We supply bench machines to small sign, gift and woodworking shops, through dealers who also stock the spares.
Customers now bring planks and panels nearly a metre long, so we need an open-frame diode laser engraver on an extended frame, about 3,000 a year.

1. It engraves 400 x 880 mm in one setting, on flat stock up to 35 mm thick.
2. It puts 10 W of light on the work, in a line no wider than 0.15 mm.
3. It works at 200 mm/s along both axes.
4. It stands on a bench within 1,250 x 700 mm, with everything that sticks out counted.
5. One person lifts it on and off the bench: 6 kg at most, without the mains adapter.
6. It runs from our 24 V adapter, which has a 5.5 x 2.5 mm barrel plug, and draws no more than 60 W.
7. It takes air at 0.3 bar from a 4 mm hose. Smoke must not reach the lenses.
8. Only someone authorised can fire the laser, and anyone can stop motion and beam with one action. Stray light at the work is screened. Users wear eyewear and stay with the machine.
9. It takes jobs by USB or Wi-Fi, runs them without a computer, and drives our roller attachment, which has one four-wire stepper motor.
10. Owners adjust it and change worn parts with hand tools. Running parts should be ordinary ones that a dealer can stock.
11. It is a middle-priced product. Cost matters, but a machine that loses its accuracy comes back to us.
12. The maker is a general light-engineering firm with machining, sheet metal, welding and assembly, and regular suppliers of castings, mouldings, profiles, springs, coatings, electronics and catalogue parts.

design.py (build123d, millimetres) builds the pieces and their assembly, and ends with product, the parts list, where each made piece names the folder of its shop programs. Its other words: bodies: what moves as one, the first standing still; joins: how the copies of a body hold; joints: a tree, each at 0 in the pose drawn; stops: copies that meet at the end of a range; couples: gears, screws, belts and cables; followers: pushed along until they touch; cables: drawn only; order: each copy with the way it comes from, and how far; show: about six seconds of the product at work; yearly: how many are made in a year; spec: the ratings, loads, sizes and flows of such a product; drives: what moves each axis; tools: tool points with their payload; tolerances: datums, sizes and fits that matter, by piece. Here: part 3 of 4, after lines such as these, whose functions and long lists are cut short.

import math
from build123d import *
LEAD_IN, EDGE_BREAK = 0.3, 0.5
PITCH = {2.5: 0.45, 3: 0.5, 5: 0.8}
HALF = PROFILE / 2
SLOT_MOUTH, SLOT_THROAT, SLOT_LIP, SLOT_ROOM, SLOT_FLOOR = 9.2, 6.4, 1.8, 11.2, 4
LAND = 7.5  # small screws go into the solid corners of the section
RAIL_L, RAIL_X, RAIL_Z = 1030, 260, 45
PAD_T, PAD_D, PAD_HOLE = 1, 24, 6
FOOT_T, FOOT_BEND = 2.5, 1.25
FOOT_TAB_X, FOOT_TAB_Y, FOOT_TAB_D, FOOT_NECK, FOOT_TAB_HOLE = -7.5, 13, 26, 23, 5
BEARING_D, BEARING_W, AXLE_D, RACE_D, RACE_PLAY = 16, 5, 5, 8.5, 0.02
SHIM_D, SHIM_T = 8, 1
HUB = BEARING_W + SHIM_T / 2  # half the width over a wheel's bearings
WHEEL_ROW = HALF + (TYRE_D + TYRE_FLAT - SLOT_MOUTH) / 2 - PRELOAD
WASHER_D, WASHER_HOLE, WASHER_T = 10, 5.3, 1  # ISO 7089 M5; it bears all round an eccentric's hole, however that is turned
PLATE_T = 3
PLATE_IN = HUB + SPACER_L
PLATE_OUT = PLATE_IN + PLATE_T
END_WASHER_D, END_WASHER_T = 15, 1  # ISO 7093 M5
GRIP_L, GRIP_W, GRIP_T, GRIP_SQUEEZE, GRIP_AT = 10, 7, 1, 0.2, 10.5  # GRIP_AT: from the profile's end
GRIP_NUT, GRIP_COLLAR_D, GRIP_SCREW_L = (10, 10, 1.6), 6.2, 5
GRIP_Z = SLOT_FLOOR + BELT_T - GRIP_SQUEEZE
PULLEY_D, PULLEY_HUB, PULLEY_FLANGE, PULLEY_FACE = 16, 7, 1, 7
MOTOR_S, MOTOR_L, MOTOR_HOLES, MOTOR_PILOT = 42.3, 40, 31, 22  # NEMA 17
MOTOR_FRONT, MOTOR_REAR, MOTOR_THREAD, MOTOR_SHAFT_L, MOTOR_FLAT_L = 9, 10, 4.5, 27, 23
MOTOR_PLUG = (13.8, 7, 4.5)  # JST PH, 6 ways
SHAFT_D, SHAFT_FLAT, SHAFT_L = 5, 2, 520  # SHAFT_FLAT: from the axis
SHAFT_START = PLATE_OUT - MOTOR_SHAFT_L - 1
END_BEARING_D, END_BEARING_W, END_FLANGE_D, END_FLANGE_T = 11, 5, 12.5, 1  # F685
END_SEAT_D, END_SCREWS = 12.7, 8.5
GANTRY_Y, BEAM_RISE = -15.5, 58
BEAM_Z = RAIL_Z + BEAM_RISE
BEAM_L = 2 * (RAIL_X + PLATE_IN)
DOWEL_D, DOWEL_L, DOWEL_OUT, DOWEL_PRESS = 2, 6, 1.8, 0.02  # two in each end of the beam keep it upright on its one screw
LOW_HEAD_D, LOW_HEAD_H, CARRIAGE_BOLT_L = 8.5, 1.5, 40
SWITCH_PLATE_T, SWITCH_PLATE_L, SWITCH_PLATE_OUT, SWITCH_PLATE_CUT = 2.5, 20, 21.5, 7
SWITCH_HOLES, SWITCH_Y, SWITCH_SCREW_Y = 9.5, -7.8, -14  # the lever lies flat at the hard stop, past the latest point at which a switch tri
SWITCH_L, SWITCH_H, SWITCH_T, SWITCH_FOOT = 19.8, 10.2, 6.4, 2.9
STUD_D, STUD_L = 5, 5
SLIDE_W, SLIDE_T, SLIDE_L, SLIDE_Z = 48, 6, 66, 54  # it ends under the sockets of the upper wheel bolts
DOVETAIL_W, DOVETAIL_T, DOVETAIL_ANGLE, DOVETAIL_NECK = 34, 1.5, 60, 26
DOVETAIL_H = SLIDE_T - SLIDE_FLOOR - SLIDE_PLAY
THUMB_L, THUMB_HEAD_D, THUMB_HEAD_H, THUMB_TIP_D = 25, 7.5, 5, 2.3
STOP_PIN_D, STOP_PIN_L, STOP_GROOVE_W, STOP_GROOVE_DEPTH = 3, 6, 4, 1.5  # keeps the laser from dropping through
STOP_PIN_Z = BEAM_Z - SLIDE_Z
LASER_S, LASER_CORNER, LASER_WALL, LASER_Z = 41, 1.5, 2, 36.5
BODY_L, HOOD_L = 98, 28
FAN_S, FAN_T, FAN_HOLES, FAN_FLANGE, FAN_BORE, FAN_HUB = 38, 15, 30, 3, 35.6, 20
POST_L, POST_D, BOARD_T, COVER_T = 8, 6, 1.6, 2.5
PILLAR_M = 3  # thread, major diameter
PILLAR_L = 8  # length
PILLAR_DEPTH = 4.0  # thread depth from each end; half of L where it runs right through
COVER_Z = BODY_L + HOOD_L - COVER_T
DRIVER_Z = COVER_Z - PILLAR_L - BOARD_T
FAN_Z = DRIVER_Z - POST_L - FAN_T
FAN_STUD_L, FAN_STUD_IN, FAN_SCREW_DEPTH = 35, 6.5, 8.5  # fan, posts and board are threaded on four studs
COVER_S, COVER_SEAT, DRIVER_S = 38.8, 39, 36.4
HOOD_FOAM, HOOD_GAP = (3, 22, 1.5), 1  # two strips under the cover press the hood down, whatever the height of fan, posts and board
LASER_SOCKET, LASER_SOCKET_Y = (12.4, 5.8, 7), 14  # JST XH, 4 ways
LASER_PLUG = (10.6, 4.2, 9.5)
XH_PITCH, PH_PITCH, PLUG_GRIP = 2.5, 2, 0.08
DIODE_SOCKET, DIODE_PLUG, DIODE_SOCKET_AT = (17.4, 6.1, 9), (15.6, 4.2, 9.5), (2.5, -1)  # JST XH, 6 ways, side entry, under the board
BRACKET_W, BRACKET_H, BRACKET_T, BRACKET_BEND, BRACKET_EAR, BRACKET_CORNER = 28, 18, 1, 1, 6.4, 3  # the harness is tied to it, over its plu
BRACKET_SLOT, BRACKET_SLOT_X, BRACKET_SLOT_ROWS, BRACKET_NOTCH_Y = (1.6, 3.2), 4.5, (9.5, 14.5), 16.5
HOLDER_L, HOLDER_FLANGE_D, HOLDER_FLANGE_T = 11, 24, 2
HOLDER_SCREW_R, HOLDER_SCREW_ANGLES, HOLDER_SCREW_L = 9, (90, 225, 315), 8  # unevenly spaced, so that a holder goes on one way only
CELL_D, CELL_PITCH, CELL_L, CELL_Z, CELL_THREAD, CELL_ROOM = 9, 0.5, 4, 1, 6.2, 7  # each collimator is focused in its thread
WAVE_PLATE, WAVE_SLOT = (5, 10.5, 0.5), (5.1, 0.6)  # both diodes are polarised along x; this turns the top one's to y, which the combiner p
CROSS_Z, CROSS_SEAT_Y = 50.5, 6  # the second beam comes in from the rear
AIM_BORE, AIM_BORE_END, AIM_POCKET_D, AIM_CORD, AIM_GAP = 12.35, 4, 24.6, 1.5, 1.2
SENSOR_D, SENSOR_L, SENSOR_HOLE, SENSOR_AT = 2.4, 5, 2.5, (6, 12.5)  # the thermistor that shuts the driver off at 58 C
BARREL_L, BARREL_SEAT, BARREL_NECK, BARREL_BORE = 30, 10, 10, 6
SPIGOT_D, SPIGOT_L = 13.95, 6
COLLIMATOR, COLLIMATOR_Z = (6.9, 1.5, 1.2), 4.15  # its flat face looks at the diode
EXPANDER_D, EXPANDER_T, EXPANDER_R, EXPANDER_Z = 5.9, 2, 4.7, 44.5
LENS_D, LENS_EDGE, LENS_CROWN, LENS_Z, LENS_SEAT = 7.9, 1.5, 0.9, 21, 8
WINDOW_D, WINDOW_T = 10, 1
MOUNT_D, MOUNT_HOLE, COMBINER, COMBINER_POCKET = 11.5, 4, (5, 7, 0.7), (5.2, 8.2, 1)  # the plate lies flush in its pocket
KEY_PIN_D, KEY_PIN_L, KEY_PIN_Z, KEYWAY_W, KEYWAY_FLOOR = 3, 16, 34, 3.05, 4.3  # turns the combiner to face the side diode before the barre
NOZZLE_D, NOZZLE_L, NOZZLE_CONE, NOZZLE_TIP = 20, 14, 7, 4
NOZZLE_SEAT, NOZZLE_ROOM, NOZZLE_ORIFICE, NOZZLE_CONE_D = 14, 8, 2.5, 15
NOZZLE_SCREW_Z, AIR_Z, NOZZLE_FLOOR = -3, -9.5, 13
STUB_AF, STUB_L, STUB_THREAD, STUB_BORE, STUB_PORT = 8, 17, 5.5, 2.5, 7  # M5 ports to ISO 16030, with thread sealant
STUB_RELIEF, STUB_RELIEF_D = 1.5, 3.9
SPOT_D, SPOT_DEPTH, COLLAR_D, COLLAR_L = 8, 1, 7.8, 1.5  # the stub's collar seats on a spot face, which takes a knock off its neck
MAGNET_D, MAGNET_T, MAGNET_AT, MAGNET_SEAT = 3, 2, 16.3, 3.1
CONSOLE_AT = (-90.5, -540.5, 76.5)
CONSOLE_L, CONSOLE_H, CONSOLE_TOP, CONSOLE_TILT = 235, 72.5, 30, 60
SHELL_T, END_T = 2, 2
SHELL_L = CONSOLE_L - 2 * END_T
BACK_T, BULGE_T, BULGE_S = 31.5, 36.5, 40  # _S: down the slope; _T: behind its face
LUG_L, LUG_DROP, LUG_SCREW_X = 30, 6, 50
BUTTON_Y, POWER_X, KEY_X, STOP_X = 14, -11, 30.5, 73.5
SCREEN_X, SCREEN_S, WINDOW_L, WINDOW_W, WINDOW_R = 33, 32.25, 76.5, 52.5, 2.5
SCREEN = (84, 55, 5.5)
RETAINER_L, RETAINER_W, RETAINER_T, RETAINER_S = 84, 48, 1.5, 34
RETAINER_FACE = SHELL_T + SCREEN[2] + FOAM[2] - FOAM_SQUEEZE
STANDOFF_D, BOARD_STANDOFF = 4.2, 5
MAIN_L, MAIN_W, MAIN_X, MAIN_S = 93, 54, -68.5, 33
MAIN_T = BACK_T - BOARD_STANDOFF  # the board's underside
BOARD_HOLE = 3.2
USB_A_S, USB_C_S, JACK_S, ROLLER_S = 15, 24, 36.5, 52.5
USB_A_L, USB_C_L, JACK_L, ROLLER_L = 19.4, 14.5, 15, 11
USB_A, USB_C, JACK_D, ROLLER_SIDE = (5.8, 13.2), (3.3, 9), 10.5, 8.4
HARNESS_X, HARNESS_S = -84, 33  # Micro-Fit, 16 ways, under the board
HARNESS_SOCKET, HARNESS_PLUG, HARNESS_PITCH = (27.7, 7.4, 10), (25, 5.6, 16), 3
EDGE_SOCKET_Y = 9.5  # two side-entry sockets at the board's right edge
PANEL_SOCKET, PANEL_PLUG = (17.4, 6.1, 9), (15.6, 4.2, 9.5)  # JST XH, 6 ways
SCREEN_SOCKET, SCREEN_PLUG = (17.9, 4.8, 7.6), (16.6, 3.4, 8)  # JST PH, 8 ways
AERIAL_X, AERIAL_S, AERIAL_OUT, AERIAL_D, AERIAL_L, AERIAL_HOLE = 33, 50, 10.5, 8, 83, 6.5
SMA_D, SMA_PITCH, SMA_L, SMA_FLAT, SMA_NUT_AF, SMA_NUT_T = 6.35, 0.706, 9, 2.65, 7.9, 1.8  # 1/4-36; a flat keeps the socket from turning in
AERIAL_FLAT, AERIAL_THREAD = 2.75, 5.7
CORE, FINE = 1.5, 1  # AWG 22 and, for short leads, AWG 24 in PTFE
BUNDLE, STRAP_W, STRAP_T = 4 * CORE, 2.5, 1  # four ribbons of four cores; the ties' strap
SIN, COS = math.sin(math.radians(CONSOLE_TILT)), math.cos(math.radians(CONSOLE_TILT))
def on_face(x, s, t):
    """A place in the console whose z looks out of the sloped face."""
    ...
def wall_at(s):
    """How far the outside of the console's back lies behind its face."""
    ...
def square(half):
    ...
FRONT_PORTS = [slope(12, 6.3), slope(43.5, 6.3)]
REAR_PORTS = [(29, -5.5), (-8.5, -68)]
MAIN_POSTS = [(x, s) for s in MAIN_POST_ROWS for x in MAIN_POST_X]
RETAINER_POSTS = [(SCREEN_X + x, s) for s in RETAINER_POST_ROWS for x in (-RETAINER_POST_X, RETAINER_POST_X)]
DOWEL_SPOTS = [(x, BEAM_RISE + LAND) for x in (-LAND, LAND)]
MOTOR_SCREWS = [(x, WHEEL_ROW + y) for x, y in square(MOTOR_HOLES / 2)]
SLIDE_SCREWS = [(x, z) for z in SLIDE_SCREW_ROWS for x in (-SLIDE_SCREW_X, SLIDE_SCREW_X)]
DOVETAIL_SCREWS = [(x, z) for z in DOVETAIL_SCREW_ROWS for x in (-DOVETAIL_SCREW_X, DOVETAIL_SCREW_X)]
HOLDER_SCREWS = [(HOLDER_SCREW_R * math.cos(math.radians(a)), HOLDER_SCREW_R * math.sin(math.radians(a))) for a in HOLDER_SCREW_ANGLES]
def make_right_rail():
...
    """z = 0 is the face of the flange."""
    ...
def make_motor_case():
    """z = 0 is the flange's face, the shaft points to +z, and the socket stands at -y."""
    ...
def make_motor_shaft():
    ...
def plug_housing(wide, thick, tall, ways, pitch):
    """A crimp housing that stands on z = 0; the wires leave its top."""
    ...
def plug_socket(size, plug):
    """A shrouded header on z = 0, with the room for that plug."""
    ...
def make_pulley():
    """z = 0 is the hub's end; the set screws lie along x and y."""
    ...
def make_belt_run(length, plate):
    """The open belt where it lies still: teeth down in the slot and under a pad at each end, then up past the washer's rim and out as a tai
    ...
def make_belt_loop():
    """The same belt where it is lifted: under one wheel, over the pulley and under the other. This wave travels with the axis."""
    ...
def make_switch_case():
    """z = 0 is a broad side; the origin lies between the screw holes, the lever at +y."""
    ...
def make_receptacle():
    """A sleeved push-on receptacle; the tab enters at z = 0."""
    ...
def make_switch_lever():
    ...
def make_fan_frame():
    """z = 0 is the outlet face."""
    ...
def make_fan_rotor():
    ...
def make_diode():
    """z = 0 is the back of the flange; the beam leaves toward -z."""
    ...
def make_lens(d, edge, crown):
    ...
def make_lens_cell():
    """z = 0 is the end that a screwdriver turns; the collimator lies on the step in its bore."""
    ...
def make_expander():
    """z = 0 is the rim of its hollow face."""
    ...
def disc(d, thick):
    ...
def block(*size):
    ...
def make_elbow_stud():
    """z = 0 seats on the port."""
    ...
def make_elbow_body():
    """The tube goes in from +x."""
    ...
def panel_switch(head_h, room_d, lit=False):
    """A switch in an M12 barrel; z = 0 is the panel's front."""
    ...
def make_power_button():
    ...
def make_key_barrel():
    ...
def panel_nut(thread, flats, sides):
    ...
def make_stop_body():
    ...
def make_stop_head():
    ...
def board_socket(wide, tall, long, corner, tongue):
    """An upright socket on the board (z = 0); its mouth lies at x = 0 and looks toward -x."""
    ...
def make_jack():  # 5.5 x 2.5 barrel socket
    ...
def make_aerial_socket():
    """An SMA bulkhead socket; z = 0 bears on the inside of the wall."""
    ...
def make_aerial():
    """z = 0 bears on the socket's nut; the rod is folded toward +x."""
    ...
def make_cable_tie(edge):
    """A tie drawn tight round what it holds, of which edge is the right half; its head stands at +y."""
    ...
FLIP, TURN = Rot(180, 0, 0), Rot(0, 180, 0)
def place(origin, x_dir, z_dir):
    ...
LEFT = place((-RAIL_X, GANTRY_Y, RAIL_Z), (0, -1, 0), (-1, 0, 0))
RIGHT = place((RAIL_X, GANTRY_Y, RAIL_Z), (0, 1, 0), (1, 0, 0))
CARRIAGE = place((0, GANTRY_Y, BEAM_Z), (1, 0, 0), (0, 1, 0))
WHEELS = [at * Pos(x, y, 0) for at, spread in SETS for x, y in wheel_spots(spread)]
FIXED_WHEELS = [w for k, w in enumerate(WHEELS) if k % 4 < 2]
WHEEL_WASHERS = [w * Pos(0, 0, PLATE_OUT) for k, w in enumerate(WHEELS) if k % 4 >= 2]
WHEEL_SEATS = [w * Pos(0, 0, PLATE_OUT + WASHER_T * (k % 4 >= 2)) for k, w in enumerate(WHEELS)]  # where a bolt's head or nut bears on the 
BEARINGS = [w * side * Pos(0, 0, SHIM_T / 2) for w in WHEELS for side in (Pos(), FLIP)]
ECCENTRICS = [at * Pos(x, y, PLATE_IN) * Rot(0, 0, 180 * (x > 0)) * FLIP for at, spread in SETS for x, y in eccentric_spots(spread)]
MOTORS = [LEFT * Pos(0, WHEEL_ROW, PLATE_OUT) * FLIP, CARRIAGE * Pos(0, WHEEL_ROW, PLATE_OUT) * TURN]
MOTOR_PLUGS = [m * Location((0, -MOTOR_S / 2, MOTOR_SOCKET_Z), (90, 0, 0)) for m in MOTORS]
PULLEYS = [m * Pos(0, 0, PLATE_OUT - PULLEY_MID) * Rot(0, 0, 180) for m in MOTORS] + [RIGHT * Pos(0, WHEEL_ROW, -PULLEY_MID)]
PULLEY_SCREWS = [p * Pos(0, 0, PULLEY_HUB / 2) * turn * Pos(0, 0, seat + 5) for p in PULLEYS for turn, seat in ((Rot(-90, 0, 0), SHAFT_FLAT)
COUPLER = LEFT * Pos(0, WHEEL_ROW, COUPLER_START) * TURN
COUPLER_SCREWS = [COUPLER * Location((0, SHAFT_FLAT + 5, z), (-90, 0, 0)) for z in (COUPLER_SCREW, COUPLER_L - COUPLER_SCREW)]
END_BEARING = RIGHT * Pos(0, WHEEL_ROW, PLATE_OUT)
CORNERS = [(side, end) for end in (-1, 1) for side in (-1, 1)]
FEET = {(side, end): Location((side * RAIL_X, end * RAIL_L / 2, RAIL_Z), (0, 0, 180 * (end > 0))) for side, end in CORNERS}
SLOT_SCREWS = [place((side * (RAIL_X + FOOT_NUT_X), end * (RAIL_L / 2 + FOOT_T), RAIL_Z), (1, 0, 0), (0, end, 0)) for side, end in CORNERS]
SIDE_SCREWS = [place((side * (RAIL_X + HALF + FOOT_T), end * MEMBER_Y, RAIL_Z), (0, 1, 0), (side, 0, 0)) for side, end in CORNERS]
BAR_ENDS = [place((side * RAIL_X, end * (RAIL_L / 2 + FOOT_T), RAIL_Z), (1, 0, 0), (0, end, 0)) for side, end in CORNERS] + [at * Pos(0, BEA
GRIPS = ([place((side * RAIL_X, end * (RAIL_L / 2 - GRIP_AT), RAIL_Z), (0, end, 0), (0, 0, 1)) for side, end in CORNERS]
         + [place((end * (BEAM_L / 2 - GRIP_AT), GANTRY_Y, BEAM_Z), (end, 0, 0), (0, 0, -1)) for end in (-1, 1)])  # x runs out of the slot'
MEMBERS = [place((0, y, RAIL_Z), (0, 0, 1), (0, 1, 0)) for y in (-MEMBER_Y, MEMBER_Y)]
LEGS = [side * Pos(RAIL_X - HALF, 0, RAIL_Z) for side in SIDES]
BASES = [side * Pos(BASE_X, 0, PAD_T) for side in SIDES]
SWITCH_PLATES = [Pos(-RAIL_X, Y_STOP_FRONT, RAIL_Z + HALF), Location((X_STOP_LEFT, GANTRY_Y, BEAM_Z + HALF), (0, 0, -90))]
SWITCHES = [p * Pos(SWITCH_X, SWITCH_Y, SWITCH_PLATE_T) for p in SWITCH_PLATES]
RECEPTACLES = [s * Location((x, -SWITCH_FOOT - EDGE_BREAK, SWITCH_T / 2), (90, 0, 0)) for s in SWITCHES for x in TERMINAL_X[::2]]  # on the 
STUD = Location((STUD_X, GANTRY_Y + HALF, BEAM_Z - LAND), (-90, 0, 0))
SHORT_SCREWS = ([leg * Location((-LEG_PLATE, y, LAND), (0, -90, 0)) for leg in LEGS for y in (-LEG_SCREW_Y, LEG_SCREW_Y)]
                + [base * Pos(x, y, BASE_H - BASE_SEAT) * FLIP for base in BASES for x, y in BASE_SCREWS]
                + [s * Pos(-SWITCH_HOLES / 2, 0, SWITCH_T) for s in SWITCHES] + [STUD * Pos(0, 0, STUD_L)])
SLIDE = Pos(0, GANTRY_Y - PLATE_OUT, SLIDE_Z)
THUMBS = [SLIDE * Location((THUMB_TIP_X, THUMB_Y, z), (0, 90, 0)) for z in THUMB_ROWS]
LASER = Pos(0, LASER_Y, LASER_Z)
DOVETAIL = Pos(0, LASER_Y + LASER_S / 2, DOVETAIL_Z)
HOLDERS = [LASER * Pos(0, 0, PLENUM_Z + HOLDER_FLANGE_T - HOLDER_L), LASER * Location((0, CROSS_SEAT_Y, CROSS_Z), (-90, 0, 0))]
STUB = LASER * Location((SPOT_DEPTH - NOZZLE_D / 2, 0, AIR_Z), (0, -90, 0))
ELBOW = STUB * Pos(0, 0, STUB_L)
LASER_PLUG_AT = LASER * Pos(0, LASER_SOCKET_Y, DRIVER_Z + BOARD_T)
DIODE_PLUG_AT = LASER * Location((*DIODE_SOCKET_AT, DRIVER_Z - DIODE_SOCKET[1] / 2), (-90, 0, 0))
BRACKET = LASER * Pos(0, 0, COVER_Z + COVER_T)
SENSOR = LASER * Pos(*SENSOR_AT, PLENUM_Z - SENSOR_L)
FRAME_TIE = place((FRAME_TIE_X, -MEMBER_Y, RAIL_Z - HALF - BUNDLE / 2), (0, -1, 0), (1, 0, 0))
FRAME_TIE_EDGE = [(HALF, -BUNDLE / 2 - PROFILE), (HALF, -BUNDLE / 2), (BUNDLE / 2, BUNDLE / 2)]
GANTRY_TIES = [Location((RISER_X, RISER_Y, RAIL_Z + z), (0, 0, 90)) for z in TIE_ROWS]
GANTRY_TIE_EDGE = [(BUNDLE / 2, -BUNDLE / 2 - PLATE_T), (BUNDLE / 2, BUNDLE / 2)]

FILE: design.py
LASER_TIES = [BRACKET * Location((0, (LASER_S - BRACKET_T) / 2, z), (0, 0, 180)) for z in BRACKET_SLOT_ROWS]
LASER_TIE_EDGE = [(BUNDLE / 2, -BRACKET_T / 2 - CORE), (BRACKET_SLOT_X - BRACKET_SLOT[0] / 2, -BRACKET_T / 2), (BRACKET_SLOT_X - BRACKET_SLOT[0] / 2, BRACKET_T / 2), (BUNDLE / 2, BRACKET_T / 2 + CORE)]

CONSOLE = Pos(*CONSOLE_AT)
BUTTONS = [CONSOLE * Pos(x, BUTTON_Y, 0) for x, _ in PANEL_HOLES]
SOCKETS = [CONSOLE * on_face(-CONSOLE_L / 2, s, MAIN_T - BOARD_T) for s in (USB_A_S, USB_C_S, JACK_S, ROLLER_S)]
HARNESS = CONSOLE * on_face(HARNESS_X, HARNESS_S, MAIN_T) * FLIP
MAIN = CONSOLE * on_face(MAIN_X, MAIN_S, MAIN_T)
PANEL_PLUG_AT, SCREEN_PLUG_AT = [MAIN * place((MAIN_L / 2 - size[2], y, BOARD_T + size[1] / 2), (0, 1, 0), (1, 0, 0)) for size, y in ((PANEL_SOCKET, EDGE_SOCKET_Y), (SCREEN_SOCKET, -EDGE_SOCKET_Y))]
END_SCREWS_AT = [CONSOLE * Location((end * CONSOLE_L / 2, y, z), (0, 90 * end, 0)) for end in (-1, 1) for y, z in FRONT_PORTS + REAR_PORTS]

if __name__ == "__main__":
    right_foot, left_foot, pad, leg, base, base_pad = make_right_foot(), make_left_foot(), make_pad(), make_middle_leg(), make_middle_base(), make_base_pad()
    tyre, spacer, eccentric, switch_plate, holder = make_tyre(), make_spacer(), make_eccentric(), make_switch_plate(), make_diode_holder()
    outer_ring, inner_ring, shim, washer = sleeve(BEARING_D, RACE_D + RACE_PLAY, BEARING_W, LEAD_IN), sleeve(RACE_D, AXLE_D, BEARING_W), sleeve(SHIM_D, 5.05, SHIM_T), sleeve(WASHER_D, WASHER_HOLE, WASHER_T)
    end_washer, belt_pad, belt_nut, belt_screw = sleeve(END_WASHER_D, WASHER_HOLE, END_WASHER_T), make_belt_pad(), make_belt_nut(), make_set_screw(5, GRIP_SCREW_L)
    motor_case, motor_shaft, motor_plug, pulley = make_motor_case(), make_motor_shaft(), plug_housing(MOTOR_PLUG[0], MOTOR_PLUG[2], MOTOR_PLUG[1], 6, PH_PITCH), make_pulley()
    y_belt, belt_loop, switch_case, switch_lever = make_belt_run(RAIL_L, FOOT_T), make_belt_loop(), make_switch_case(), make_switch_lever()
    m5 = {length: make_button_screw(5, length) for length in (8, 10, 14, 20, 30)}
    m3 = {length: make_button_screw(3, length) for length in (4, 6, 8)}
    small = {length: make_cap_screw(2.5, length) for length in (6, 9, 12)}
    sunk = {length: make_sunk_screw(length) for length in (6, 10)}
    low_bolt, dowel, set_screw, thumb_screw = make_low_screw(CARRIAGE_BOLT_L), disc(DOWEL_D, DOWEL_L), make_set_screw(3, 5), make_thumb_screw()
    lock_nut, slot_nut, post, magnet, small_nut = make_lock_nut(), make_slot_nut(), sleeve(POST_D, BOARD_HOLE, POST_L), disc(MAGNET_D, MAGNET_T), panel_nut(12, 14, 6)
    standoff = {length: sleeve(STANDOFF_D, 3, length) for length in (5, 10, 20, 25)}
    diode, collimator, receptacle, hood_foam = make_diode(), make_lens(*COLLIMATOR), make_receptacle(), block(*HOOD_FOAM)
    lens_cell, holder_screw, fan_stud, pillar = make_lens_cell(), make_cap_screw(2.5, HOLDER_SCREW_L), make_fan_stud(), make_pillar_standoff()
    gantry_tie, laser_tie = make_cable_tie(GANTRY_TIE_EDGE), make_cable_tie(LASER_TIE_EDGE)
    assembly = Compound(children=[
        Pos(-RAIL_X, 0, RAIL_Z) * make_left_rail(),  # Left rail-1
        Pos(RAIL_X, 0, RAIL_Z) * make_right_rail(),  # Right rail-1
        MEMBERS[0] * make_front_member(),  # Front member-1
        MEMBERS[1] * make_rear_member(),  # Rear member-1
        *[FEET[corner] * left_foot for corner in ((-1, -1), (1, 1))],  # Left foot
        *[FEET[corner] * right_foot for corner in ((1, -1), (-1, 1))],  # Right foot
        *[Pos(side * (RAIL_X + FOOT_TAB_X), end * (RAIL_L / 2 - FOOT_TAB_Y), 0) * pad for side, end in CORNERS],  # Pad
        *[at * m5[8] for at in SLOT_SCREWS],  # Foot screw
        *[at * Pos(0, 0, -FOOT_T - SLOT_LIP) * slot_nut for at in SLOT_SCREWS],  # Slot nut
        *[at * m5[30] for at in SIDE_SCREWS],  # Corner screw
        *[at * end_washer for at in BAR_ENDS],  # Belt washer
        *[at * Pos(0, 0, END_WASHER_T) * m5[10] for at in BAR_ENDS[:4]],  # Rail screw
        *[at * Pos(0, 0, END_WASHER_T) * m5[14] for at in BAR_ENDS[4:]],  # Beam screw
        *[at * Pos(0, 0, GRIP_Z) * belt_pad for at in GRIPS],  # Belt pad
        *[at * Pos(0, 0, HALF - SLOT_LIP) * belt_nut for at in GRIPS],  # Belt nut
        *[at * Pos(0, 0, GRIP_Z + GRIP_T + GRIP_SCREW_L) * belt_screw for at in GRIPS],  # Belt screw
        *[at * Pos(0, 0, -SHIM_T / 2) * shim for at in WHEELS],  # Shim
        *[at * leg for at in LEGS],  # Middle leg
        *[at * base for at in BASES],  # Middle base
        *[at * Pos(0, 0, -PAD_T) * base_pad for at in BASES],  # Base pad
        *[at * small[9] for at in SHORT_SCREWS],  # Small screw
        *[Pos(0, -GANTRY_Y, 0) * at * y_belt for at in (LEFT, RIGHT)],  # Y belt
        *[at * belt_loop for at in (LEFT, RIGHT)],  # Y belt loop
        *[at * switch_plate for at in SWITCH_PLATES],  # Switch plate
        *[at * switch_case for at in SWITCHES],  # Limit switch
        *[at * switch_lever for at in SWITCHES],  # Switch lever
        *[at * receptacle for at in RECEPTACLES],  # Receptacle
        *[at * Pos(SWITCH_HOLES / 2, 0, SWITCH_T) * small[12] for at in SWITCHES],  # Switch screw
        *[at * Pos(LAND, SWITCH_SCREW_Y, SWITCH_PLATE_T) * small[6] for at in SWITCH_PLATES],  # Switch plate screw
        Location((0, GANTRY_Y, BEAM_Z), (0, 0, -90)) * make_beam(),  # Beam-1
        LEFT * Pos(0, 0, PLATE_IN) * make_motor_plate(),  # Motor plate-1
        RIGHT * Pos(0, 0, PLATE_IN) * make_bearing_plate(),  # Bearing plate-1
        *[at * Pos(x, y, PLATE_IN + DOWEL_OUT - DOWEL_L) * dowel for at in (LEFT, RIGHT) for x, y in DOWEL_SPOTS],  # Beam dowel
        STUD * sleeve(STUD_D, 2.7, STUD_L),  # Stop sleeve-1
        *[at * tyre for at in WHEELS],  # Tyre
        *[at * outer_ring for at in BEARINGS],  # Bearing outer
        *[at * inner_ring for at in BEARINGS],  # Bearing inner
        *[at * Pos(0, 0, HUB) * spacer for at in FIXED_WHEELS + [w * FLIP for w in WHEELS[8:]]],  # Spacer
        *[at * eccentric for at in ECCENTRICS],  # Eccentric
        *[at * washer for at in WHEEL_WASHERS],  # Wheel washer
        *[at * m5[30] for at in WHEEL_SEATS[:8]],  # Wheel bolt
        *[at * FLIP * Pos(0, 0, PLATE_OUT - LOW_HEAD_H) * low_bolt for at in WHEELS[8:]],  # Carriage bolt
        *[at * lock_nut for at in [w * FLIP * Pos(0, 0, HUB) for w in WHEELS[:8]] + WHEEL_SEATS[8:]],  # Wheel nut
        *[at * motor_case for at in MOTORS],  # Motor
        *[at * motor_shaft for at in MOTORS],  # Motor shaft
        *[at * motor_plug for at in MOTOR_PLUGS],  # Motor plug
        *[at * Pos(x, y, PLATE_IN) * FLIP * sunk[6] for at in (LEFT, CARRIAGE) for x, y in MOTOR_SCREWS],  # Motor screw
        *[at * pulley for at in PULLEYS],  # Pulley

        *[at * set_screw for at in PULLEY_SCREWS + COUPLER_SCREWS],  # Set screw
        COUPLER * make_coupler(),  # Coupler-1
        LEFT * Pos(0, WHEEL_ROW, SHAFT_START) * TURN * make_cross_shaft(),  # Cross shaft-1
        END_BEARING * make_end_bearing_outer(),  # End bearing outer-1
        END_BEARING * FLIP * sleeve(6.9, SHAFT_D, END_BEARING_W),  # End bearing inner-1
        *[END_BEARING * Pos(x, 0, 0) * m3[4] for x in (-END_SCREWS, END_SCREWS)],  # Bearing screw
        CARRIAGE * make_belt_run(BEAM_L, PLATE_T),  # X belt-1
        CARRIAGE * belt_loop,  # X belt loop-1
        CARRIAGE * Pos(0, 0, PLATE_IN) * make_carriage_rear(),  # Carriage rear-1
        CARRIAGE * TURN * Pos(0, 0, PLATE_IN) * make_carriage_front(),  # Carriage front-1
        SLIDE * make_slide_base(),  # Slide base-1
        *[at * sunk[10] for at in [SLIDE * Location((x, -SLIDE_T, z), (90, 0, 0)) for x, z in SLIDE_SCREWS]
          + [DOVETAIL * Location((x, DOVETAIL_T + DOVETAIL_H, z), (-90, 0, 0)) for x, z in DOVETAIL_SCREWS]],  # Slide screw
        SLIDE * Location((0, PLATE_T, STOP_PIN_Z), (90, 0, 0)) * disc(STOP_PIN_D, STOP_PIN_L),  # Stop pin-1
        *[at * thumb_screw for at in THUMBS],  # Thumb screw
        DOVETAIL * make_dovetail(),  # Dovetail-1
        LASER * make_laser_body(),  # Laser body-1
        LASER * Pos(0, 0, BODY_L) * make_hood(),  # Hood-1
        LASER * Pos(0, 0, COVER_Z) * make_cover(),  # Cover-1
        *[LASER * Pos(side * (COVER_S - HOOD_FOAM[0]) / 2, 0, COVER_Z - HOOD_FOAM[2]) * hood_foam for side in (-1, 1)],  # Hood foam
        LASER * Pos(0, 0, DRIVER_Z) * make_driver_board(),  # Driver board-1
        LASER_PLUG_AT * plug_socket(LASER_SOCKET, LASER_PLUG),  # Laser socket-1
        LASER_PLUG_AT * Pos(0, 0, 1) * plug_housing(*LASER_PLUG, 4, XH_PITCH),  # Laser plug-1
        DIODE_PLUG_AT * plug_socket(DIODE_SOCKET, DIODE_PLUG),  # Diode socket-1
        DIODE_PLUG_AT * Pos(0, 0, 1) * plug_housing(*DIODE_PLUG, 6, XH_PITCH),  # Diode plug-1
        LASER * Pos(0, 0, FAN_Z) * make_fan_frame(),  # Fan frame-1
        LASER * Pos(0, 0, FAN_Z) * make_fan_rotor(),  # Fan rotor-1
        *[LASER * Pos(x, y, FAN_Z - FAN_STUD_IN + FAN_STUD_L) * fan_stud for x, y in square(FAN_HOLES / 2)],  # Fan stud
        *[LASER * Pos(x, y, FAN_Z + FAN_T) * post for x, y in square(FAN_HOLES / 2)],  # Post
        *[LASER * Pos(x, y, DRIVER_Z + BOARD_T) * pillar for x, y in square(FAN_HOLES / 2)],  # Pillar
        BRACKET * make_cable_bracket(),  # Cable bracket-1
        *[BRACKET * Pos(x, y, BRACKET_T * (y > 0)) * m3[6] for x, y in square(FAN_HOLES / 2)],  # Cover screw
        *[at * holder for at in HOLDERS],  # Diode holder
        *[at * Pos(x, y, HOLDER_L) * holder_screw for at in HOLDERS for x, y in HOLDER_SCREWS],  # Holder screw
        HOLDERS[1] * Pos(0, 0, HOLDER_L - HOLDER_FLANGE_T - AIM_GAP / 2) * make_aim_ring(),  # Aiming ring-1
        *[at * Pos(0, 0, HOLDER_L) * diode for at in HOLDERS],  # Laser diode
        *[at * Pos(0, 0, CELL_Z) * lens_cell for at in HOLDERS],  # Lens cell
        *[at * Pos(0, 0, COLLIMATOR_Z) * FLIP * collimator for at in HOLDERS],  # Collimator
        HOLDERS[0] * Pos(0, 0, WAVE_SLOT[1] - WAVE_PLATE[2]) * block(*WAVE_PLATE),  # Wave plate-1
        SENSOR * disc(SENSOR_D, SENSOR_L),  # Thermistor-1
        LASER * Location((0, LASER_S / 2, KEY_PIN_Z), (90, 0, 0)) * disc(KEY_PIN_D, KEY_PIN_L),  # Key pin-1
        LASER * make_lens_barrel(),  # Lens barrel-1
        LASER * Pos(0, 0, LENS_Z) * make_lens(LENS_D, LENS_EDGE, LENS_CROWN),  # Focusing lens-1
        LASER * Pos(0, 0, EXPANDER_Z) * make_expander(),  # Expander lens-1
        LASER * Pos(0, 0, BARREL_L) * make_combiner_mount(),  # Combiner mount-1
        LASER * Location((0, 0, CROSS_Z), (45, 0, 0)) * block(*COMBINER),  # Combiner-1
        LASER * Pos(0, 0, -SPIGOT_L) * disc(WINDOW_D, WINDOW_T),  # Window-1
        LASER * make_nozzle(),  # Nozzle-1
        LASER * Location((-SPIGOT_D / 2 - 3, 0, NOZZLE_SCREW_Z), (0, -90, 0)) * make_set_screw(3, 3),  # Nozzle screw-1
        STUB * make_air_stub(),  # Air stub-1
        ELBOW * make_elbow_stud(),  # Elbow stud-1
        ELBOW * make_elbow_body(),  # Elbow-1
        LASER * make_shield(),  # Shield-1
        *[LASER * Pos(x, y, z) * magnet for z in (0, -MAGNET_T) for x, y in square(MAGNET_AT)],  # Magnet
        CONSOLE * make_rear_shell(),  # Rear shell-1
        CONSOLE * make_front_shell(),  # Front shell-1
        CONSOLE * Plane.YZ.offset(-CONSOLE_L / 2).location * make_left_end(),  # Left end-1
        CONSOLE * Plane.YZ.offset(SHELL_L / 2).location * make_right_end(),  # Right end-1
        *[at * m3[8] for at in END_SCREWS_AT],  # End screw
        *[MEMBERS[0] * Pos(0, CONSOLE_AT[0] + x, SLOT_FLOOR) * m5[20] for x in (-LUG_SCREW_X, LUG_SCREW_X)],  # Console screw
        MAIN * make_main_board(),  # Main board-1
        *[CONSOLE * on_face(x, s, BACK_T) * standoff[5] for x, s in MAIN_POSTS[:2]],  # Short board standoff
        *[CONSOLE * on_face(x, s, BULGE_T) * standoff[10] for x, s in MAIN_POSTS[2:]],  # Long board standoff
        *[CONSOLE * on_face(x, s, RETAINER_FACE) * FLIP * standoff[20] for x, s in RETAINER_POSTS[:2]],  # Short screen standoff
        *[CONSOLE * on_face(x, s, RETAINER_FACE) * FLIP * standoff[25] for x, s in RETAINER_POSTS[2:]],  # Long screen standoff
        *[CONSOLE * at * m3[6] for at in [on_face(x, s, MAIN_T - BOARD_T) for x, s in MAIN_POSTS] + [on_face(x, s, wall_at(s)) * FLIP for x, s in RETAINER_POSTS]],  # Board screw
        SOCKETS[0] * board_socket(*USB_A, USB_A_L, 0.5, (1.8, 11)),  # USB-A socket-1
        SOCKETS[1] * board_socket(*USB_C, USB_C_L, 1.5, (0.7, 6.6)),  # USB-C socket-1
        SOCKETS[2] * make_jack(),  # Supply socket-1
        SOCKETS[3] * board_socket(ROLLER_SIDE, ROLLER_SIDE, ROLLER_L, 0.5, (3.5, 3.5)),  # Roller socket-1
        HARNESS * plug_socket(HARNESS_SOCKET, HARNESS_PLUG),  # Harness socket-1
        HARNESS * Pos(0, 0, 1) * plug_housing(*HARNESS_PLUG, 8, HARNESS_PITCH),  # Harness plug-1
        PANEL_PLUG_AT * plug_socket(PANEL_SOCKET, PANEL_PLUG),  # Panel socket-1
        PANEL_PLUG_AT * Pos(0, 0, 1) * plug_housing(*PANEL_PLUG, 6, XH_PITCH),  # Panel plug-1
        SCREEN_PLUG_AT * plug_socket(SCREEN_SOCKET, SCREEN_PLUG),  # Screen socket-1
        SCREEN_PLUG_AT * Pos(0, 0, 1) * plug_housing(*SCREEN_PLUG, 8, PH_PITCH),  # Screen plug-1
        FRAME_TIE * make_cable_tie(FRAME_TIE_EDGE),  # Frame tie-1
        *[at * gantry_tie for at in GANTRY_TIES],  # Cable tie
        *[at * laser_tie for at in LASER_TIES],  # Laser tie
        CONSOLE * on_face(SCREEN_X, RETAINER_S, RETAINER_FACE) * make_retainer(),  # Retainer-1
        CONSOLE * on_face(SCREEN_X, RETAINER_S, RETAINER_FACE) * make_screen_foam(),  # Screen foam-1
        CONSOLE * on_face(SCREEN_X, SCREEN_S, SHELL_T + SCREEN[2]) * block(*SCREEN),  # Screen-1
        CONSOLE * on_face(AERIAL_X, AERIAL_S, BULGE_T - SHELL_T) * make_aerial_socket(),  # Aerial socket-1
        CONSOLE * on_face(AERIAL_X, AERIAL_S, BULGE_T + SMA_NUT_T) * make_aerial_nut(),  # Aerial nut-1
        CONSOLE * on_face(AERIAL_X, AERIAL_S, BULGE_T + SMA_NUT_T) * make_aerial(),  # Aerial-1
        BUTTONS[0] * panel_switch(1.5, 9.6, lit=True),  # Power switch-1
        BUTTONS[0] * make_power_button(),  # Power button-1
        BUTTONS[0] * small_nut,  # Power nut-1
        BUTTONS[1] * panel_switch(4.5, 8.6),  # Key switch-1
        BUTTONS[1] * make_key_barrel(),  # Key barrel-1
        BUTTONS[1] * small_nut,  # Key nut-1
        BUTTONS[2] * make_stop_body(),  # Stop switch-1
        BUTTONS[2] * make_stop_head(),  # Stop button-1
        BUTTONS[2] * panel_nut(16, 19, 12),  # Stop nut-1
    ])


# ================================================================ product
def named(piece, *numbers):
    return [f"{piece}-{n}" for n in numbers]


def run(piece, first, last):
    return named(piece, *range(first, last + 1))


def point(at, x=0, y=0, z=0):
    return [round(v, 3) for v in (at * Pos(x, y, z)).position]


def way(at, x=0, y=0, z=1):
    return [round(v, 4) for v in (at * Pos(x, y, z)).position - at.position]


def made(name, material, finish, **more):
    return {name: {"folder": name.lower().replace(" ", "_"), "material": material, "finish": finish, **more}}


def bought(name, what, finish, material=None, grams=None, **more):
    return {name: {"bought": what, "finish": finish, **({"material": material, "grams": grams} if material else {}), **more}}


def thread(male, d, start, end, pitch=None):
    return {"male": male, "d": d, "pitch": pitch or PITCH[d], "from": list(start), "to": list(end)}


def put(copies, source=None, travel=30, **more):
    return {"put": [copies] if isinstance(copies, str) else copies, **({"from": source, "travel": travel} if source else {}), **more}


EXTRUDED, SHEET, BRASS = "aluminium 6063-T6", "aluminium 5052-H32", "brass C360"
BLACK, RED, BLACK_STEEL = "#1d1d20 anodised aluminium", "#b5123c anodised aluminium", "blackened steel"
MOTOR = "NEMA stepper motor 17, 42 x 40, D shaft 5 x 27, 6-pin socket, 1.7 A, 0.42 N m"
Y_BELT, X_BELT = "timing belt GT2, 6 wide, open, 1080 long", "timing belt GT2, 6 wide, open, 595 long"
LIMIT = "subminiature microswitch with lever, 20 x 10, 5 A, push-on tabs 2.8, holes for M2.5"
FAN = "axial fan 38 x 38 x 15, 24 V 2.4 W"
LENS_CELL, TIE = "aspheric collimating lens, f 4.5 mm, in a threaded cell M9 x 0.5", "cable tie 2.5 x 100, nylon, 80 N"
ELBOW_NAME = "slim swivel air elbow, M5 to 4 mm hose, push-in"
POWER, KEY, STOP = "panel push button 12 mm, momentary, 2 A, lit 5 V", "panel key switch 12 mm, 2 positions, 1 NO, 24 V 3 A", "emergency stop button 16 mm, 24 mm head, twist release, 1 NC, 24 V 6 A"
PLUS_X, MINUS_X, PLUS_Y, MINUS_Y, ABOVE, BELOW = [1, 0, 0], [-1, 0, 0], [0, 1, 0], [0, -1, 0], [0, 0, 1], [0, 0, -1]
FRONT, BEHIND = [0, -SIN, COS], [0, SIN, -COS]

PIECES = {
    **made("Left rail", EXTRUDED, BLACK), **made("Right rail", EXTRUDED, BLACK), **made("Front member", EXTRUDED, BLACK), **made("Rear member", EXTRUDED, BLACK),
    **made("Beam", EXTRUDED, BLACK), **made("Left foot", "steel DC01", "#b5123c paint"), **made("Right foot", "steel DC01", "#b5123c paint"),
    **made("Pad", "rubber EPDM", "black rubber"), **made("Base pad", "rubber EPDM", "black rubber"), **made("Middle leg", EXTRUDED, BLACK), **made("Middle base", "ABS", "black plastic"),
    **made("Switch plate", SHEET, RED), **made("Motor plate", SHEET, RED), **made("Bearing plate", SHEET, RED), **made("Carriage rear", SHEET, RED), **made("Carriage front", SHEET, RED),
    **made("Spacer", "aluminium 6061-T6", "aluminium"), **made("Eccentric", "free-cutting steel 11SMnPb30", "nickel"),
    **made("Cross shaft", "hardened shaft steel", "chrome"), **made("Coupler", "aluminium 6061-T6", "aluminium"),
    **made("Slide base", EXTRUDED, BLACK), **made("Dovetail", EXTRUDED, BLACK), **made("Laser body", EXTRUDED, BLACK), **made("Hood", EXTRUDED, BLACK),
    **made("Cover", "acrylic", "#5a1420 plastic"), **made("Shield", "PC", "clear #d01818 plastic"), **made("Driver board", "FR4", "black"),
    **made("Diode holder", BRASS, "brass", threads=[thread(False, CELL_D, (0, 0, 0), (0, 0, CELL_THREAD), CELL_PITCH)]), **made("Lens barrel", BRASS, "brass"), **made("Combiner mount", BRASS, "brass"),
    **made("Nozzle", BRASS, "nickel", threads=[thread(False, 5, (SPOT_DEPTH - NOZZLE_D / 2, 0, AIR_Z), (-NOZZLE_ROOM / 2, 0, AIR_Z))]),
    **made("Air stub", BRASS, "nickel", threads=[thread(True, 5, (0, 0, -STUB_RELIEF), (0, 0, -STUB_THREAD))]),
    **made("Front shell", EXTRUDED, "black paint"), **made("Rear shell", EXTRUDED, "black paint"), **made("Left end", SHEET, "black paint"), **made("Right end", SHEET, "black paint"),
    **made("Retainer", "galvanised steel DX51D", "zinc steel"), **made("Screen foam", "foam", "black foam"), **made("Main board", "FR4", "green"),
    **made("Belt pad", "galvanised steel DX51D", "zinc steel"), **made("Cable bracket", "stainless steel 304", "stainless steel"),
    **{name: {"bought": size, "finish": BLACK_STEEL} for name, size in {
        "Foot screw": "ISO7380 M5x8", "Corner screw": "ISO7380 M5x30", "Rail screw": "ISO7380 M5x10", "Beam screw": "ISO7380 M5x14", "Wheel bolt": "ISO7380 M5x30",
        "Console screw": "ISO7380 M5x20", "Switch screw": "ISO4762 M2.5x12", "Switch plate screw": "ISO4762 M2.5x6",
        "Motor screw": "ISO10642 M3x6", "Slide screw": "ISO10642 M3x10", "Set screw": "ISO4026 M3x5", "Nozzle screw": "ISO4026 M3x3", "Bearing screw": "ISO7380 M3x4",
        "Belt screw": "ISO4026 M5x5", "Cover screw": "ISO7380 M3x6", "Holder screw": "ISO4762 M2.5x8"}.items()},
    **{name: {"bought": size} for name, size in {
        "End screw": "ISO7380 M3x8", "Board screw": "ISO7380 M3x6", "Wheel nut": "ISO7040 M5", "Bearing outer": "BEARING 625", "Bearing inner": "BEARING 625",
        "Short board standoff": "STANDOFF M3x5", "Long board standoff": "STANDOFF M3x10", "Short screen standoff": "STANDOFF M3x20", "Long screen standoff": "STANDOFF M3x25",
        "Stop pin": "ISO2338 3x6", "Beam dowel": "ISO2338 2x6", "Key pin": "ISO2338 3x16", "Magnet": "MAGNET 3x2", "Wheel washer": "ISO7089 M5", "Aiming ring": "ORING 12x1.5",
        "Fan stud": "ROD M3x35"}.items()},
    **bought("Carriage bolt", "low head socket screw M5 x 40", BLACK_STEEL, "steel", 6.5, threads=[thread(True, 5, (0, 0, 0), (0, 0, -CARRIAGE_BOLT_L))]),
    **bought("Small screw", "socket cap screw M2.5 x 9", BLACK_STEEL, "steel", 0.6, threads=[thread(True, 2.5, (0, 0, 0), (0, 0, -9))]),
    **bought("Pillar", "hexagon standoff M3 x 8, female-female, 5.5 across flats, brass", "brass", "brass", 1.41,
             threads=[thread(False, PILLAR_M, (0, 0, z), (0, 0, PILLAR_DEPTH)) for z in (0, PILLAR_L)]),
    **bought("Belt nut", "flat slide-in nut with drawn collar for V-slot 20, M5, steel", "zinc steel", "mild steel", 1.2, threads=[thread(False, 5, (0, 0, GRIP_NUT[2]), (0, 0, -GRIP_NUT[2]))]),
    **bought("Thumb screw", "knurled thumb screw M3 x 25, head 7.5 x 5", "stainless steel", "stainless steel 303", 3, threads=[thread(True, 3, (0, 0, 0), (0, 0, THUMB_L))]),
    **bought("Slot nut", "hammer nut for profile 20, slot 6, M5, steel", "zinc steel", "mild steel", 1, threads=[thread(False, 5, (0, 0, 1.3), (0, 0, -3.1))]),
    **bought("Belt washer", "large or penny washer ISO7093 M5, 15 x 1", BLACK_STEEL, "mild steel", 1.2),
    **bought("Tyre", "V-slot wheel 24 x 10.2, acetal, for two 625 bearings", "black plastic", "acetal (POM)", 3),
    **bought("Shim", "shim ring 5 x 8 x 1, steel", "steel", "steel", 0.25),
    **bought("Stop sleeve", "aluminium round spacer M2.5 x 5, plain, outside 5", BLACK, "aluminium", 0.2),
    **bought("Post", "aluminium round spacer M3 x 8, plain, outside 6", "aluminium", "aluminium", 0.45),
    **bought("End bearing outer", "flanged ball bearing F685ZZ", "steel", "bearing steel", 1.6), **bought("End bearing inner", "flanged ball bearing F685ZZ", "steel", "bearing steel", 0.6),
    **bought("Motor", MOTOR, "black paint", "laminated steel", 276, threads=[thread(False, 3, (x, y, 0), (x, y, -MOTOR_THREAD)) for x, y in square(MOTOR_HOLES / 2)]),
    **bought("Motor shaft", MOTOR, "ground steel", "stainless steel 303", 5),
    **bought("Motor plug", "JST PHR-6 plug, 2 A", "white plastic", "PA6", 0.4),
    **bought("Pulley", "timing pulley GT2, 20 teeth, 6 mm belt, bore 5", "aluminium", "aluminium 6061", 6,
             threads=[thread(False, 3, (2.5 * x, 2.5 * y, PULLEY_HUB / 2), (8 * x, 8 * y, PULLEY_HUB / 2)) for x, y in ((1, 0), (0, 1))]),
    **bought("Y belt", Y_BELT, "black rubber", "rubber", 7.5, flexible=True), **bought("Y belt loop", Y_BELT, "black rubber", "rubber", 0.6, flexible=True),
    **bought("X belt", X_BELT, "black rubber", "rubber", 4, flexible=True), **bought("X belt loop", X_BELT, "black rubber", "rubber", 0.6, flexible=True),
    **bought("Limit switch", LIMIT, "black plastic", "pbt", 1.6), **bought("Switch lever", LIMIT, "stainless steel", "stainless steel 301", 0.15),
    **bought("Receptacle", "sleeved push-on receptacle 2.8 x 0.5, crimp, 6 A", "black plastic", "brass", 0.3),
    **bought("Fan frame", FAN, "black plastic", "pbt, glass-filled", 10), **bought("Fan rotor", FAN, "dark grey plastic", "pbt, glass-filled", 8),
    **bought("Laser diode", "laser diode 455 nm with fast-axis lens, 5.5 W light, 4.3 V 3 A, TO-5", "brass", "copper", 1.5),
    **bought("Lens cell", LENS_CELL, "brass", "brass", 0.8, threads=[thread(True, CELL_D, (0, 0, 0), (0, 0, CELL_L), CELL_PITCH)]), **bought("Collimator", LENS_CELL, "clear glass", "glass", 0.2),
    **bought("Wave plate", "half-wave plate 455 nm, quartz, axis at 45 degrees to its edges", "clear glass", "glass", 0.07),
    **bought("Thermistor", "NTC thermistor 10 k, B 3950, epoxy bead with leads", "black plastic", "pbt", 0.05),
    **bought("Focusing lens", "aspheric lens 8 mm, moulded glass, plano-convex, f 17 mm", "clear glass", "glass", 0.2),
    **bought("Expander lens", "singlet lens 6 mm, plano-concave, f -6 mm", "clear glass", "glass", 0.2),
    **bought("Combiner", "polarising beam splitter plate, 455 nm", "clear glass", "glass", 0.1),
    **bought("Window", "protective window 10 x 1, coated for 455 nm", "clear glass", "glass", 0.2),
    **bought("Elbow stud", ELBOW_NAME, "nickel", "brass", 2.5, threads=[thread(True, 5, (0, 0, 0), (0, 0, -4))]), **bought("Elbow", ELBOW_NAME, "light grey plastic", "pbt", 2.4),
    **bought("Laser socket", "JST XH header, 4 ways, 3 A", "white plastic", "PA6", 0.5), **bought("Laser plug", "JST XH plug, 4 ways, 3 A", "white plastic", "PA6", 0.5),
    **bought("Harness socket", "Micro-Fit header, 16 ways, 5 A", "black plastic", "PA6", 3), **bought("Harness plug", "Micro-Fit plug, 16 ways, 5 A", "black plastic", "PA6", 3),
    **bought("Diode socket", "JST XH side-entry header, 6 ways, 3 A", "white plastic", "PA6", 0.7), **bought("Diode plug", "JST XH plug, 6 ways, 3 A", "white plastic", "PA6", 0.7),
    **bought("Panel socket", "JST XH side-entry header, 6 ways, 3 A", "white plastic", "PA6", 0.7), **bought("Panel plug", "JST XH plug, 6 ways, 3 A", "white plastic", "PA6", 0.7),
    **bought("Screen socket", "JST PH side-entry header, 8 ways, 2 A", "white plastic", "PA6", 0.5), **bought("Screen plug", "JST PH plug, 8 ways, 2 A", "white plastic", "PA6", 0.5),
    **bought("Hood foam", "self-adhesive foam tape 3 x 1.5, cut 22 long", "black foam", "foam", 0.02),
    **bought("Frame tie", "cable tie 2.5 x 160, nylon, 80 N", "black plastic", "PA6", 0.3, flexible=True), **bought("Cable tie", TIE, "black plastic", "PA6", 0.2, flexible=True),
    **bought("Laser tie", TIE, "black plastic", "PA6", 0.1, flexible=True),
    **bought("USB-A socket", "USB-A socket, upright, for boards, 4 pins and 4 shell legs", "nickel", "steel", 2.5), **bought("USB-C socket", "USB-C socket, upright, for boards, 14 pins and 4 shell legs", "nickel", "steel", 1.2),
    **bought("Supply socket", "DC barrel socket 5.5 x 2.5, for boards, 24 V 7 A", "nickel", "brass", 4),
    **bought("Roller socket", "square socket, 4 ways, for boards, 3 A", "black plastic", "PA6", 1.2),
    **bought("Screen", "3.5 inch touch display module, 480 x 320, SPI, 3.3 V 0.5 W", "#16222e plastic", "glass", 45),
    **bought("Aerial socket", "SMA bulkhead socket with U.FL lead", "brass", "brass", 3, threads=[thread(True, SMA_D, (0, 0, 0), (0, 0, -SMA_L), SMA_PITCH)]),
    **bought("Aerial nut", "thin panel nut 1/4-36, hexagon 7.9, 1.8 thick, brass", "brass", "brass", 0.35, threads=[thread(False, SMA_D, (0, 0, 0), (0, 0, SMA_NUT_T), SMA_PITCH)]),
    **bought("Aerial", "2.4 GHz rod aerial, SMA, folding", "black plastic", "ABS", 5, threads=[thread(False, SMA_D, (0, 0, 0), (0, 0, -AERIAL_THREAD), SMA_PITCH)]),
    **bought("Power switch", POWER, "chrome", "brass", 5, threads=[thread(True, 12, (0, 0, 0), (0, 0, -11), 0.75)]), **bought("Power button", POWER, "stainless steel", "stainless steel 304", 0.8),
    **bought("Key switch", KEY, "chrome", "zinc", 9, threads=[thread(True, 12, (0, 0, 0), (0, 0, -11), 0.75)]), **bought("Key barrel", KEY, "chrome", "zinc", 1.5),
    **bought("Stop switch", STOP, "black plastic", "PA6", 9, threads=[thread(True, 16, (0, 0, 0), (0, 0, -10), 1)]), **bought("Stop button", STOP, "red plastic", "PA6", 4),
    **bought("Power nut", POWER, "nickel", "brass", 1.1, threads=[thread(False, 12, (0, 0, -2), (0, 0, -5), 0.75)]),
    **bought("Key nut", KEY, "nickel", "brass", 1.1, threads=[thread(False, 12, (0, 0, -2), (0, 0, -5), 0.75)]),
    **bought("Stop nut", STOP, "grey plastic", "PA6", 0.5, threads=[thread(False, 16, (0, 0, -2), (0, 0, -5), 1)]),
}


def wheel_steps(k):
    """Both bearings are pressed into a tyre on a pilot pin, which keeps the shim in line until their inner rings pinch it."""
    rings = [[f"Bearing outer-{n}", f"Bearing inner-{n}"] for n in (2 * k - 1, 2 * k)]
    out, back = way(WHEELS[k - 1]), way(WHEELS[k - 1], z=-1)
    return {"group": f"wheel {k}", "steps": [put(f"Tyre-{k}"), put(rings[0], out, 12), put(f"Shim-{k}", back, 12), put(rings[1], back, 12)]}


def drive_steps(n, at):
    """A motor takes its pulley on the bench; the pulley passes through the plate's pilot hole."""
    return {"group": f"drive {n}", "steps": [put(named("Motor", n) + named("Motor shaft", n)), put(f"Pulley-{n}", way(at, z=-1), 30),
                                             *[put(f"Set screw-{k}", way(PULLEY_SCREWS[k - 1]), 8) for k in (2 * n - 1, 2 * n)]]}


def motor_steps(n, at):
    return [put(f"@drive {n}", way(at), 35), put(run("Motor screw", 4 * n - 3, 4 * n), way(at, z=-1), 32)]


def side_wheel_steps(n, at):
    inward, wheels = way(at, z=-1), range(4 * n - 3, 4 * n + 1)
    return [put(run("Eccentric", 2 * n - 1, 2 * n), inward, 8), put(run("Wheel washer", 2 * n - 1, 2 * n), way(at), 5), put(named("Wheel bolt", *wheels), way(at), 33),
            put(run("Spacer", 2 * n - 1, 2 * n), inward, 30), *[put(f"@wheel {k}", inward, 25) for k in wheels], put(named("Wheel nut", *wheels), inward, 12)]


def foot_steps(corner, foot):
    side, end = CORNERS[corner - 1]
    return [put(foot, [0, end, 0], 35), put(f"Foot screw-{corner}", [0, end, 0], 12), put(f"Corner screw-{corner}", [side, 0, 0], 35), *end_steps(corner, f"Rail screw-{corner}"),
            put(f"Pad-{corner}", BELOW, 5)]


def end_steps(n, screw):
    return [put(copy, way(BAR_ENDS[n - 1]), 20) for copy in (f"Belt washer-{n}", screw)]


def grip_steps(*ends):
    """Pad and nut slide in over the belt at the slot's end."""
    return [put(f"{piece}-{n}", way(GRIPS[n - 1], 1, 0, 0), 20) for n in ends for piece in ("Belt pad", "Belt nut")]


def switch_steps(n):
    return [put(f"Switch plate-{n}", ABOVE, 10), put(f"Switch plate screw-{n}", ABOVE, 10), put(named("Limit switch", n) + named("Switch lever", n), ABOVE, 10),
            put([f"Switch screw-{n}", f"Small screw-{8 + n}"], ABOVE, 15)]


def rail_steps(n, rail, inward):
    return {"group": f"side {n}", "steps": [put(rail), put(f"Middle leg-{n}", inward, 20), put(run("Small screw", 2 * n - 1, 2 * n), inward, 12), put(f"Middle base-{n}", BELOW, 10),
                                            put(run("Small screw", 2 * n + 3, 2 * n + 4), BELOW, 15), put(f"Base pad-{n}", BELOW, 5)]}


ORDER = [
    *[wheel_steps(k) for k in range(1, len(WHEELS) + 1)], drive_steps(1, LEFT), drive_steps(2, CARRIAGE),
    {"group": "carriage", "steps": [
        put("Carriage front-1"), put(run("Carriage bolt", 1, 4), MINUS_Y, 43), put(run("Spacer", 7, 10), PLUS_Y, 42), *[put(f"@wheel {k}", PLUS_Y, 36) for k in range(9, 13)],
        put(named("Eccentric", 5, 6) + named("Spacer", 5, 6), PLUS_Y, 25), put("Carriage rear-1", PLUS_Y, 18), put(run("Wheel washer", 5, 6), PLUS_Y, 15), put(run("Wheel nut", 9, 12), PLUS_Y, 15),
        *motor_steps(2, CARRIAGE), put("Stop pin-1", MINUS_Y, 8), put("Slide base-1", MINUS_Y, 10), put(run("Slide screw", 1, 4), MINUS_Y, 12)]},
    {"group": "motor side", "steps": [
        put("Motor plate-1"), *motor_steps(1, LEFT), put("Coupler-1", PLUS_X, 12), put("Set screw-7", ABOVE, 8), put("Cross shaft-1", PLUS_X, 12), put("Set screw-8", ABOVE, 8),
        *side_wheel_steps(1, LEFT)]},
    {"group": "bearing side", "steps": [
        put("Bearing plate-1"), put(["End bearing outer-1", "End bearing inner-1"], PLUS_X, 10), put(run("Bearing screw", 1, 2), PLUS_X, 8), *side_wheel_steps(2, RIGHT)]},
    # The carriage's eccentrics are set on the beam, with the laser off: a key holds each upper bolt above the slide base.
    {"group": "gantry", "steps": [
        put("Beam-1"), put(run("Beam dowel", 1, 2), MINUS_X, 8), put(run("Beam dowel", 3, 4), PLUS_X, 8), put("@carriage", PLUS_X, 320),
        put(["X belt-1", "X belt loop-1"], in_place="threaded"), *grip_steps(5, 6), put(run("Belt screw", 5, 6), BELOW, 8), put("@motor side", MINUS_X, 560), *end_steps(5, "Beam screw-1"),
        put("Pulley-3", PLUS_X, 30), *[put(f"Set screw-{k}", way(PULLEY_SCREWS[k - 1]), 8) for k in (5, 6)], put("@bearing side", PLUS_X, 30), *end_steps(6, "Beam screw-2"),
        *switch_steps(2), put("Stop sleeve-1", PLUS_Y, 10), put("Small screw-11", PLUS_Y, 12)]},

    {"group": "rear member", "steps": [put("Rear member-1"), put("Slot nut-3", MINUS_X, 25), put("Slot nut-4", PLUS_X, 25)]},
    {"group": "main board", "steps": [put("Main board-1"), put([f"{use} socket-1" for use in ("USB-A", "USB-C", "Supply", "Roller", "Panel", "Screen")], FRONT, 10), put("Harness socket-1", BEHIND, 10)]},
    {"group": "screen", "steps": [
        put("Retainer-1"), put(run("Short screen standoff", 1, 2) + run("Long screen standoff", 1, 2), FRONT, 30), put("Screen foam-1", FRONT, 10), put("Screen-1", FRONT, 10)]},
    {"group": "front shell", "steps": [
        put("Front shell-1"), put(["Power switch-1", "Power button-1"], ABOVE, 30), put("Power nut-1", BELOW, 20), put(["Key switch-1", "Key barrel-1"], ABOVE, 30), put("Key nut-1", BELOW, 20),
        put(["Stop switch-1", "Stop button-1"], ABOVE, 35), put("Stop nut-1", BELOW, 28)]},
    {"group": "console", "steps": [
        put("Rear shell-1"), put(run("Short board standoff", 1, 2) + run("Long board standoff", 1, 2), BEHIND, 15), put("Aerial socket-1", FRONT, 40), put("Aerial nut-1", BEHIND, 10), put("@main board", FRONT, 50),
        put(run("Board screw", 1, 4), FRONT, 40), put(["Panel plug-1", "Screen plug-1"], PLUS_X, 10), put("@screen", FRONT, 50), put(run("Board screw", 5, 8), BEHIND, 10), put("Aerial-1", BEHIND, 12),
        {"put": ["@front shell"], "path": [[0, 3 * COS, 3 * SIN], [0, 0, 80]]},
        put("Left end-1", MINUS_X, 10), put(run("End screw", 1, 4), MINUS_X, 12), put("Right end-1", PLUS_X, 10), put(run("End screw", 5, 8), PLUS_X, 12), put("Harness plug-1", BEHIND, 15)]},
    *[{"group": f"diode {n}", "steps": [put(f"Diode holder-{n}"), put(f"Laser diode-{n}", way(at), 8), put([f"Lens cell-{n}", f"Collimator-{n}"], way(at, z=-1), 8), *last]}
      for n, at, last in ((1, HOLDERS[0], [put("Wave plate-1", BELOW, 5)]), (2, HOLDERS[1], [put("Aiming ring-1", MINUS_Y, 12)]))],
    {"group": "combiner", "steps": [put("Combiner mount-1"), put("Expander lens-1", BELOW, 25), put("Combiner-1", [0, -1, 1], 8)]},
    {"group": "optics", "steps": [put("Lens barrel-1"), put("Focusing lens-1", ABOVE, 12), put("@combiner", ABOVE, 12)]},
    {"group": "cover", "steps": [put("Cover-1"), put(run("Hood foam", 1, 2), BELOW, 5)]},
    {"group": "driver", "steps": [put("Driver board-1"), put("Laser socket-1", ABOVE, 10), put("Diode socket-1", BELOW, 10), put("Diode plug-1", PLUS_Y, 10)]},
    {"group": "shield", "steps": [put("Shield-1"), put(run("Magnet", 5, 8), ABOVE, 5)]},
    {"group": "laser", "steps": [
        put("Laser body-1"), put("Key pin-1", PLUS_Y, 18), put("@optics", BELOW, 62), put("@diode 1", ABOVE, 30), put(run("Holder screw", 1, 3), ABOVE, 28), put("Thermistor-1", ABOVE, 26),
        put("@diode 2", PLUS_Y, 20), put(run("Holder screw", 4, 6), PLUS_Y, 14), put(run("Magnet", 1, 4), BELOW, 5), put("Dovetail-1", PLUS_Y, 10), put(run("Slide screw", 5, 8), PLUS_Y, 12),
        put(run("Fan stud", 1, 4), ABOVE, 16), put(["Fan frame-1", "Fan rotor-1"], ABOVE, 32), put(run("Post", 1, 4), ABOVE, 16), put("@driver", ABOVE, 16), put(run("Pillar", 1, 4), ABOVE, 10),
        put("Hood-1", ABOVE, 30), put("@cover", ABOVE, 10), put("Cable bracket-1", ABOVE, 10), put(run("Cover screw", 1, 4), ABOVE, 10),
        put("Window-1", BELOW, 5), put("Nozzle-1", BELOW, 10), put("Nozzle screw-1", MINUS_X, 15),
        put("Air stub-1", MINUS_X, 15), put(["Elbow stud-1", "Elbow-1"], MINUS_X, 10), put("@shield", BELOW, 30)]},
    rail_steps(1, "Left rail-1", PLUS_X), rail_steps(2, "Right rail-1", MINUS_X),
    put("Front member-1"), put("Slot nut-1", MINUS_X, 25), put("Slot nut-2", PLUS_X, 25), put("@side 1", MINUS_X, 25), put("@side 2", PLUS_X, 25),
    put("@gantry", PLUS_Y, 600), *[put([f"Y belt-{n}", f"Y belt loop-{n}"], in_place="threaded") for n in (1, 2)], *grip_steps(1, 2, 3, 4),
    *foot_steps(1, "Left foot-1"), *foot_steps(2, "Right foot-1"), put("@rear member", PLUS_Y, 30), *foot_steps(3, "Right foot-2"), *foot_steps(4, "Left foot-2"),
    put(run("Belt screw", 1, 4), ABOVE, 8),  # each belt is pulled tight by its tail before its second screw goes down
    *switch_steps(1), put("@console", MINUS_Y, 40), put(run("Console screw", 1, 2), PLUS_Y, 30),
    put("@laser", ABOVE, 130), put(run("Thumb screw", 1, 2), PLUS_X, 15), put(run("Motor plug", 1, 2) + ["Laser plug-1"], ABOVE, 15),
    put(run("Receptacle", 1, 2), MINUS_Y, 8), put(run("Receptacle", 3, 4), MINUS_X, 8), put(["Frame tie-1", *run("Cable tie", 1, 2), *run("Laser tie", 1, 2)], in_place="tied"),
]
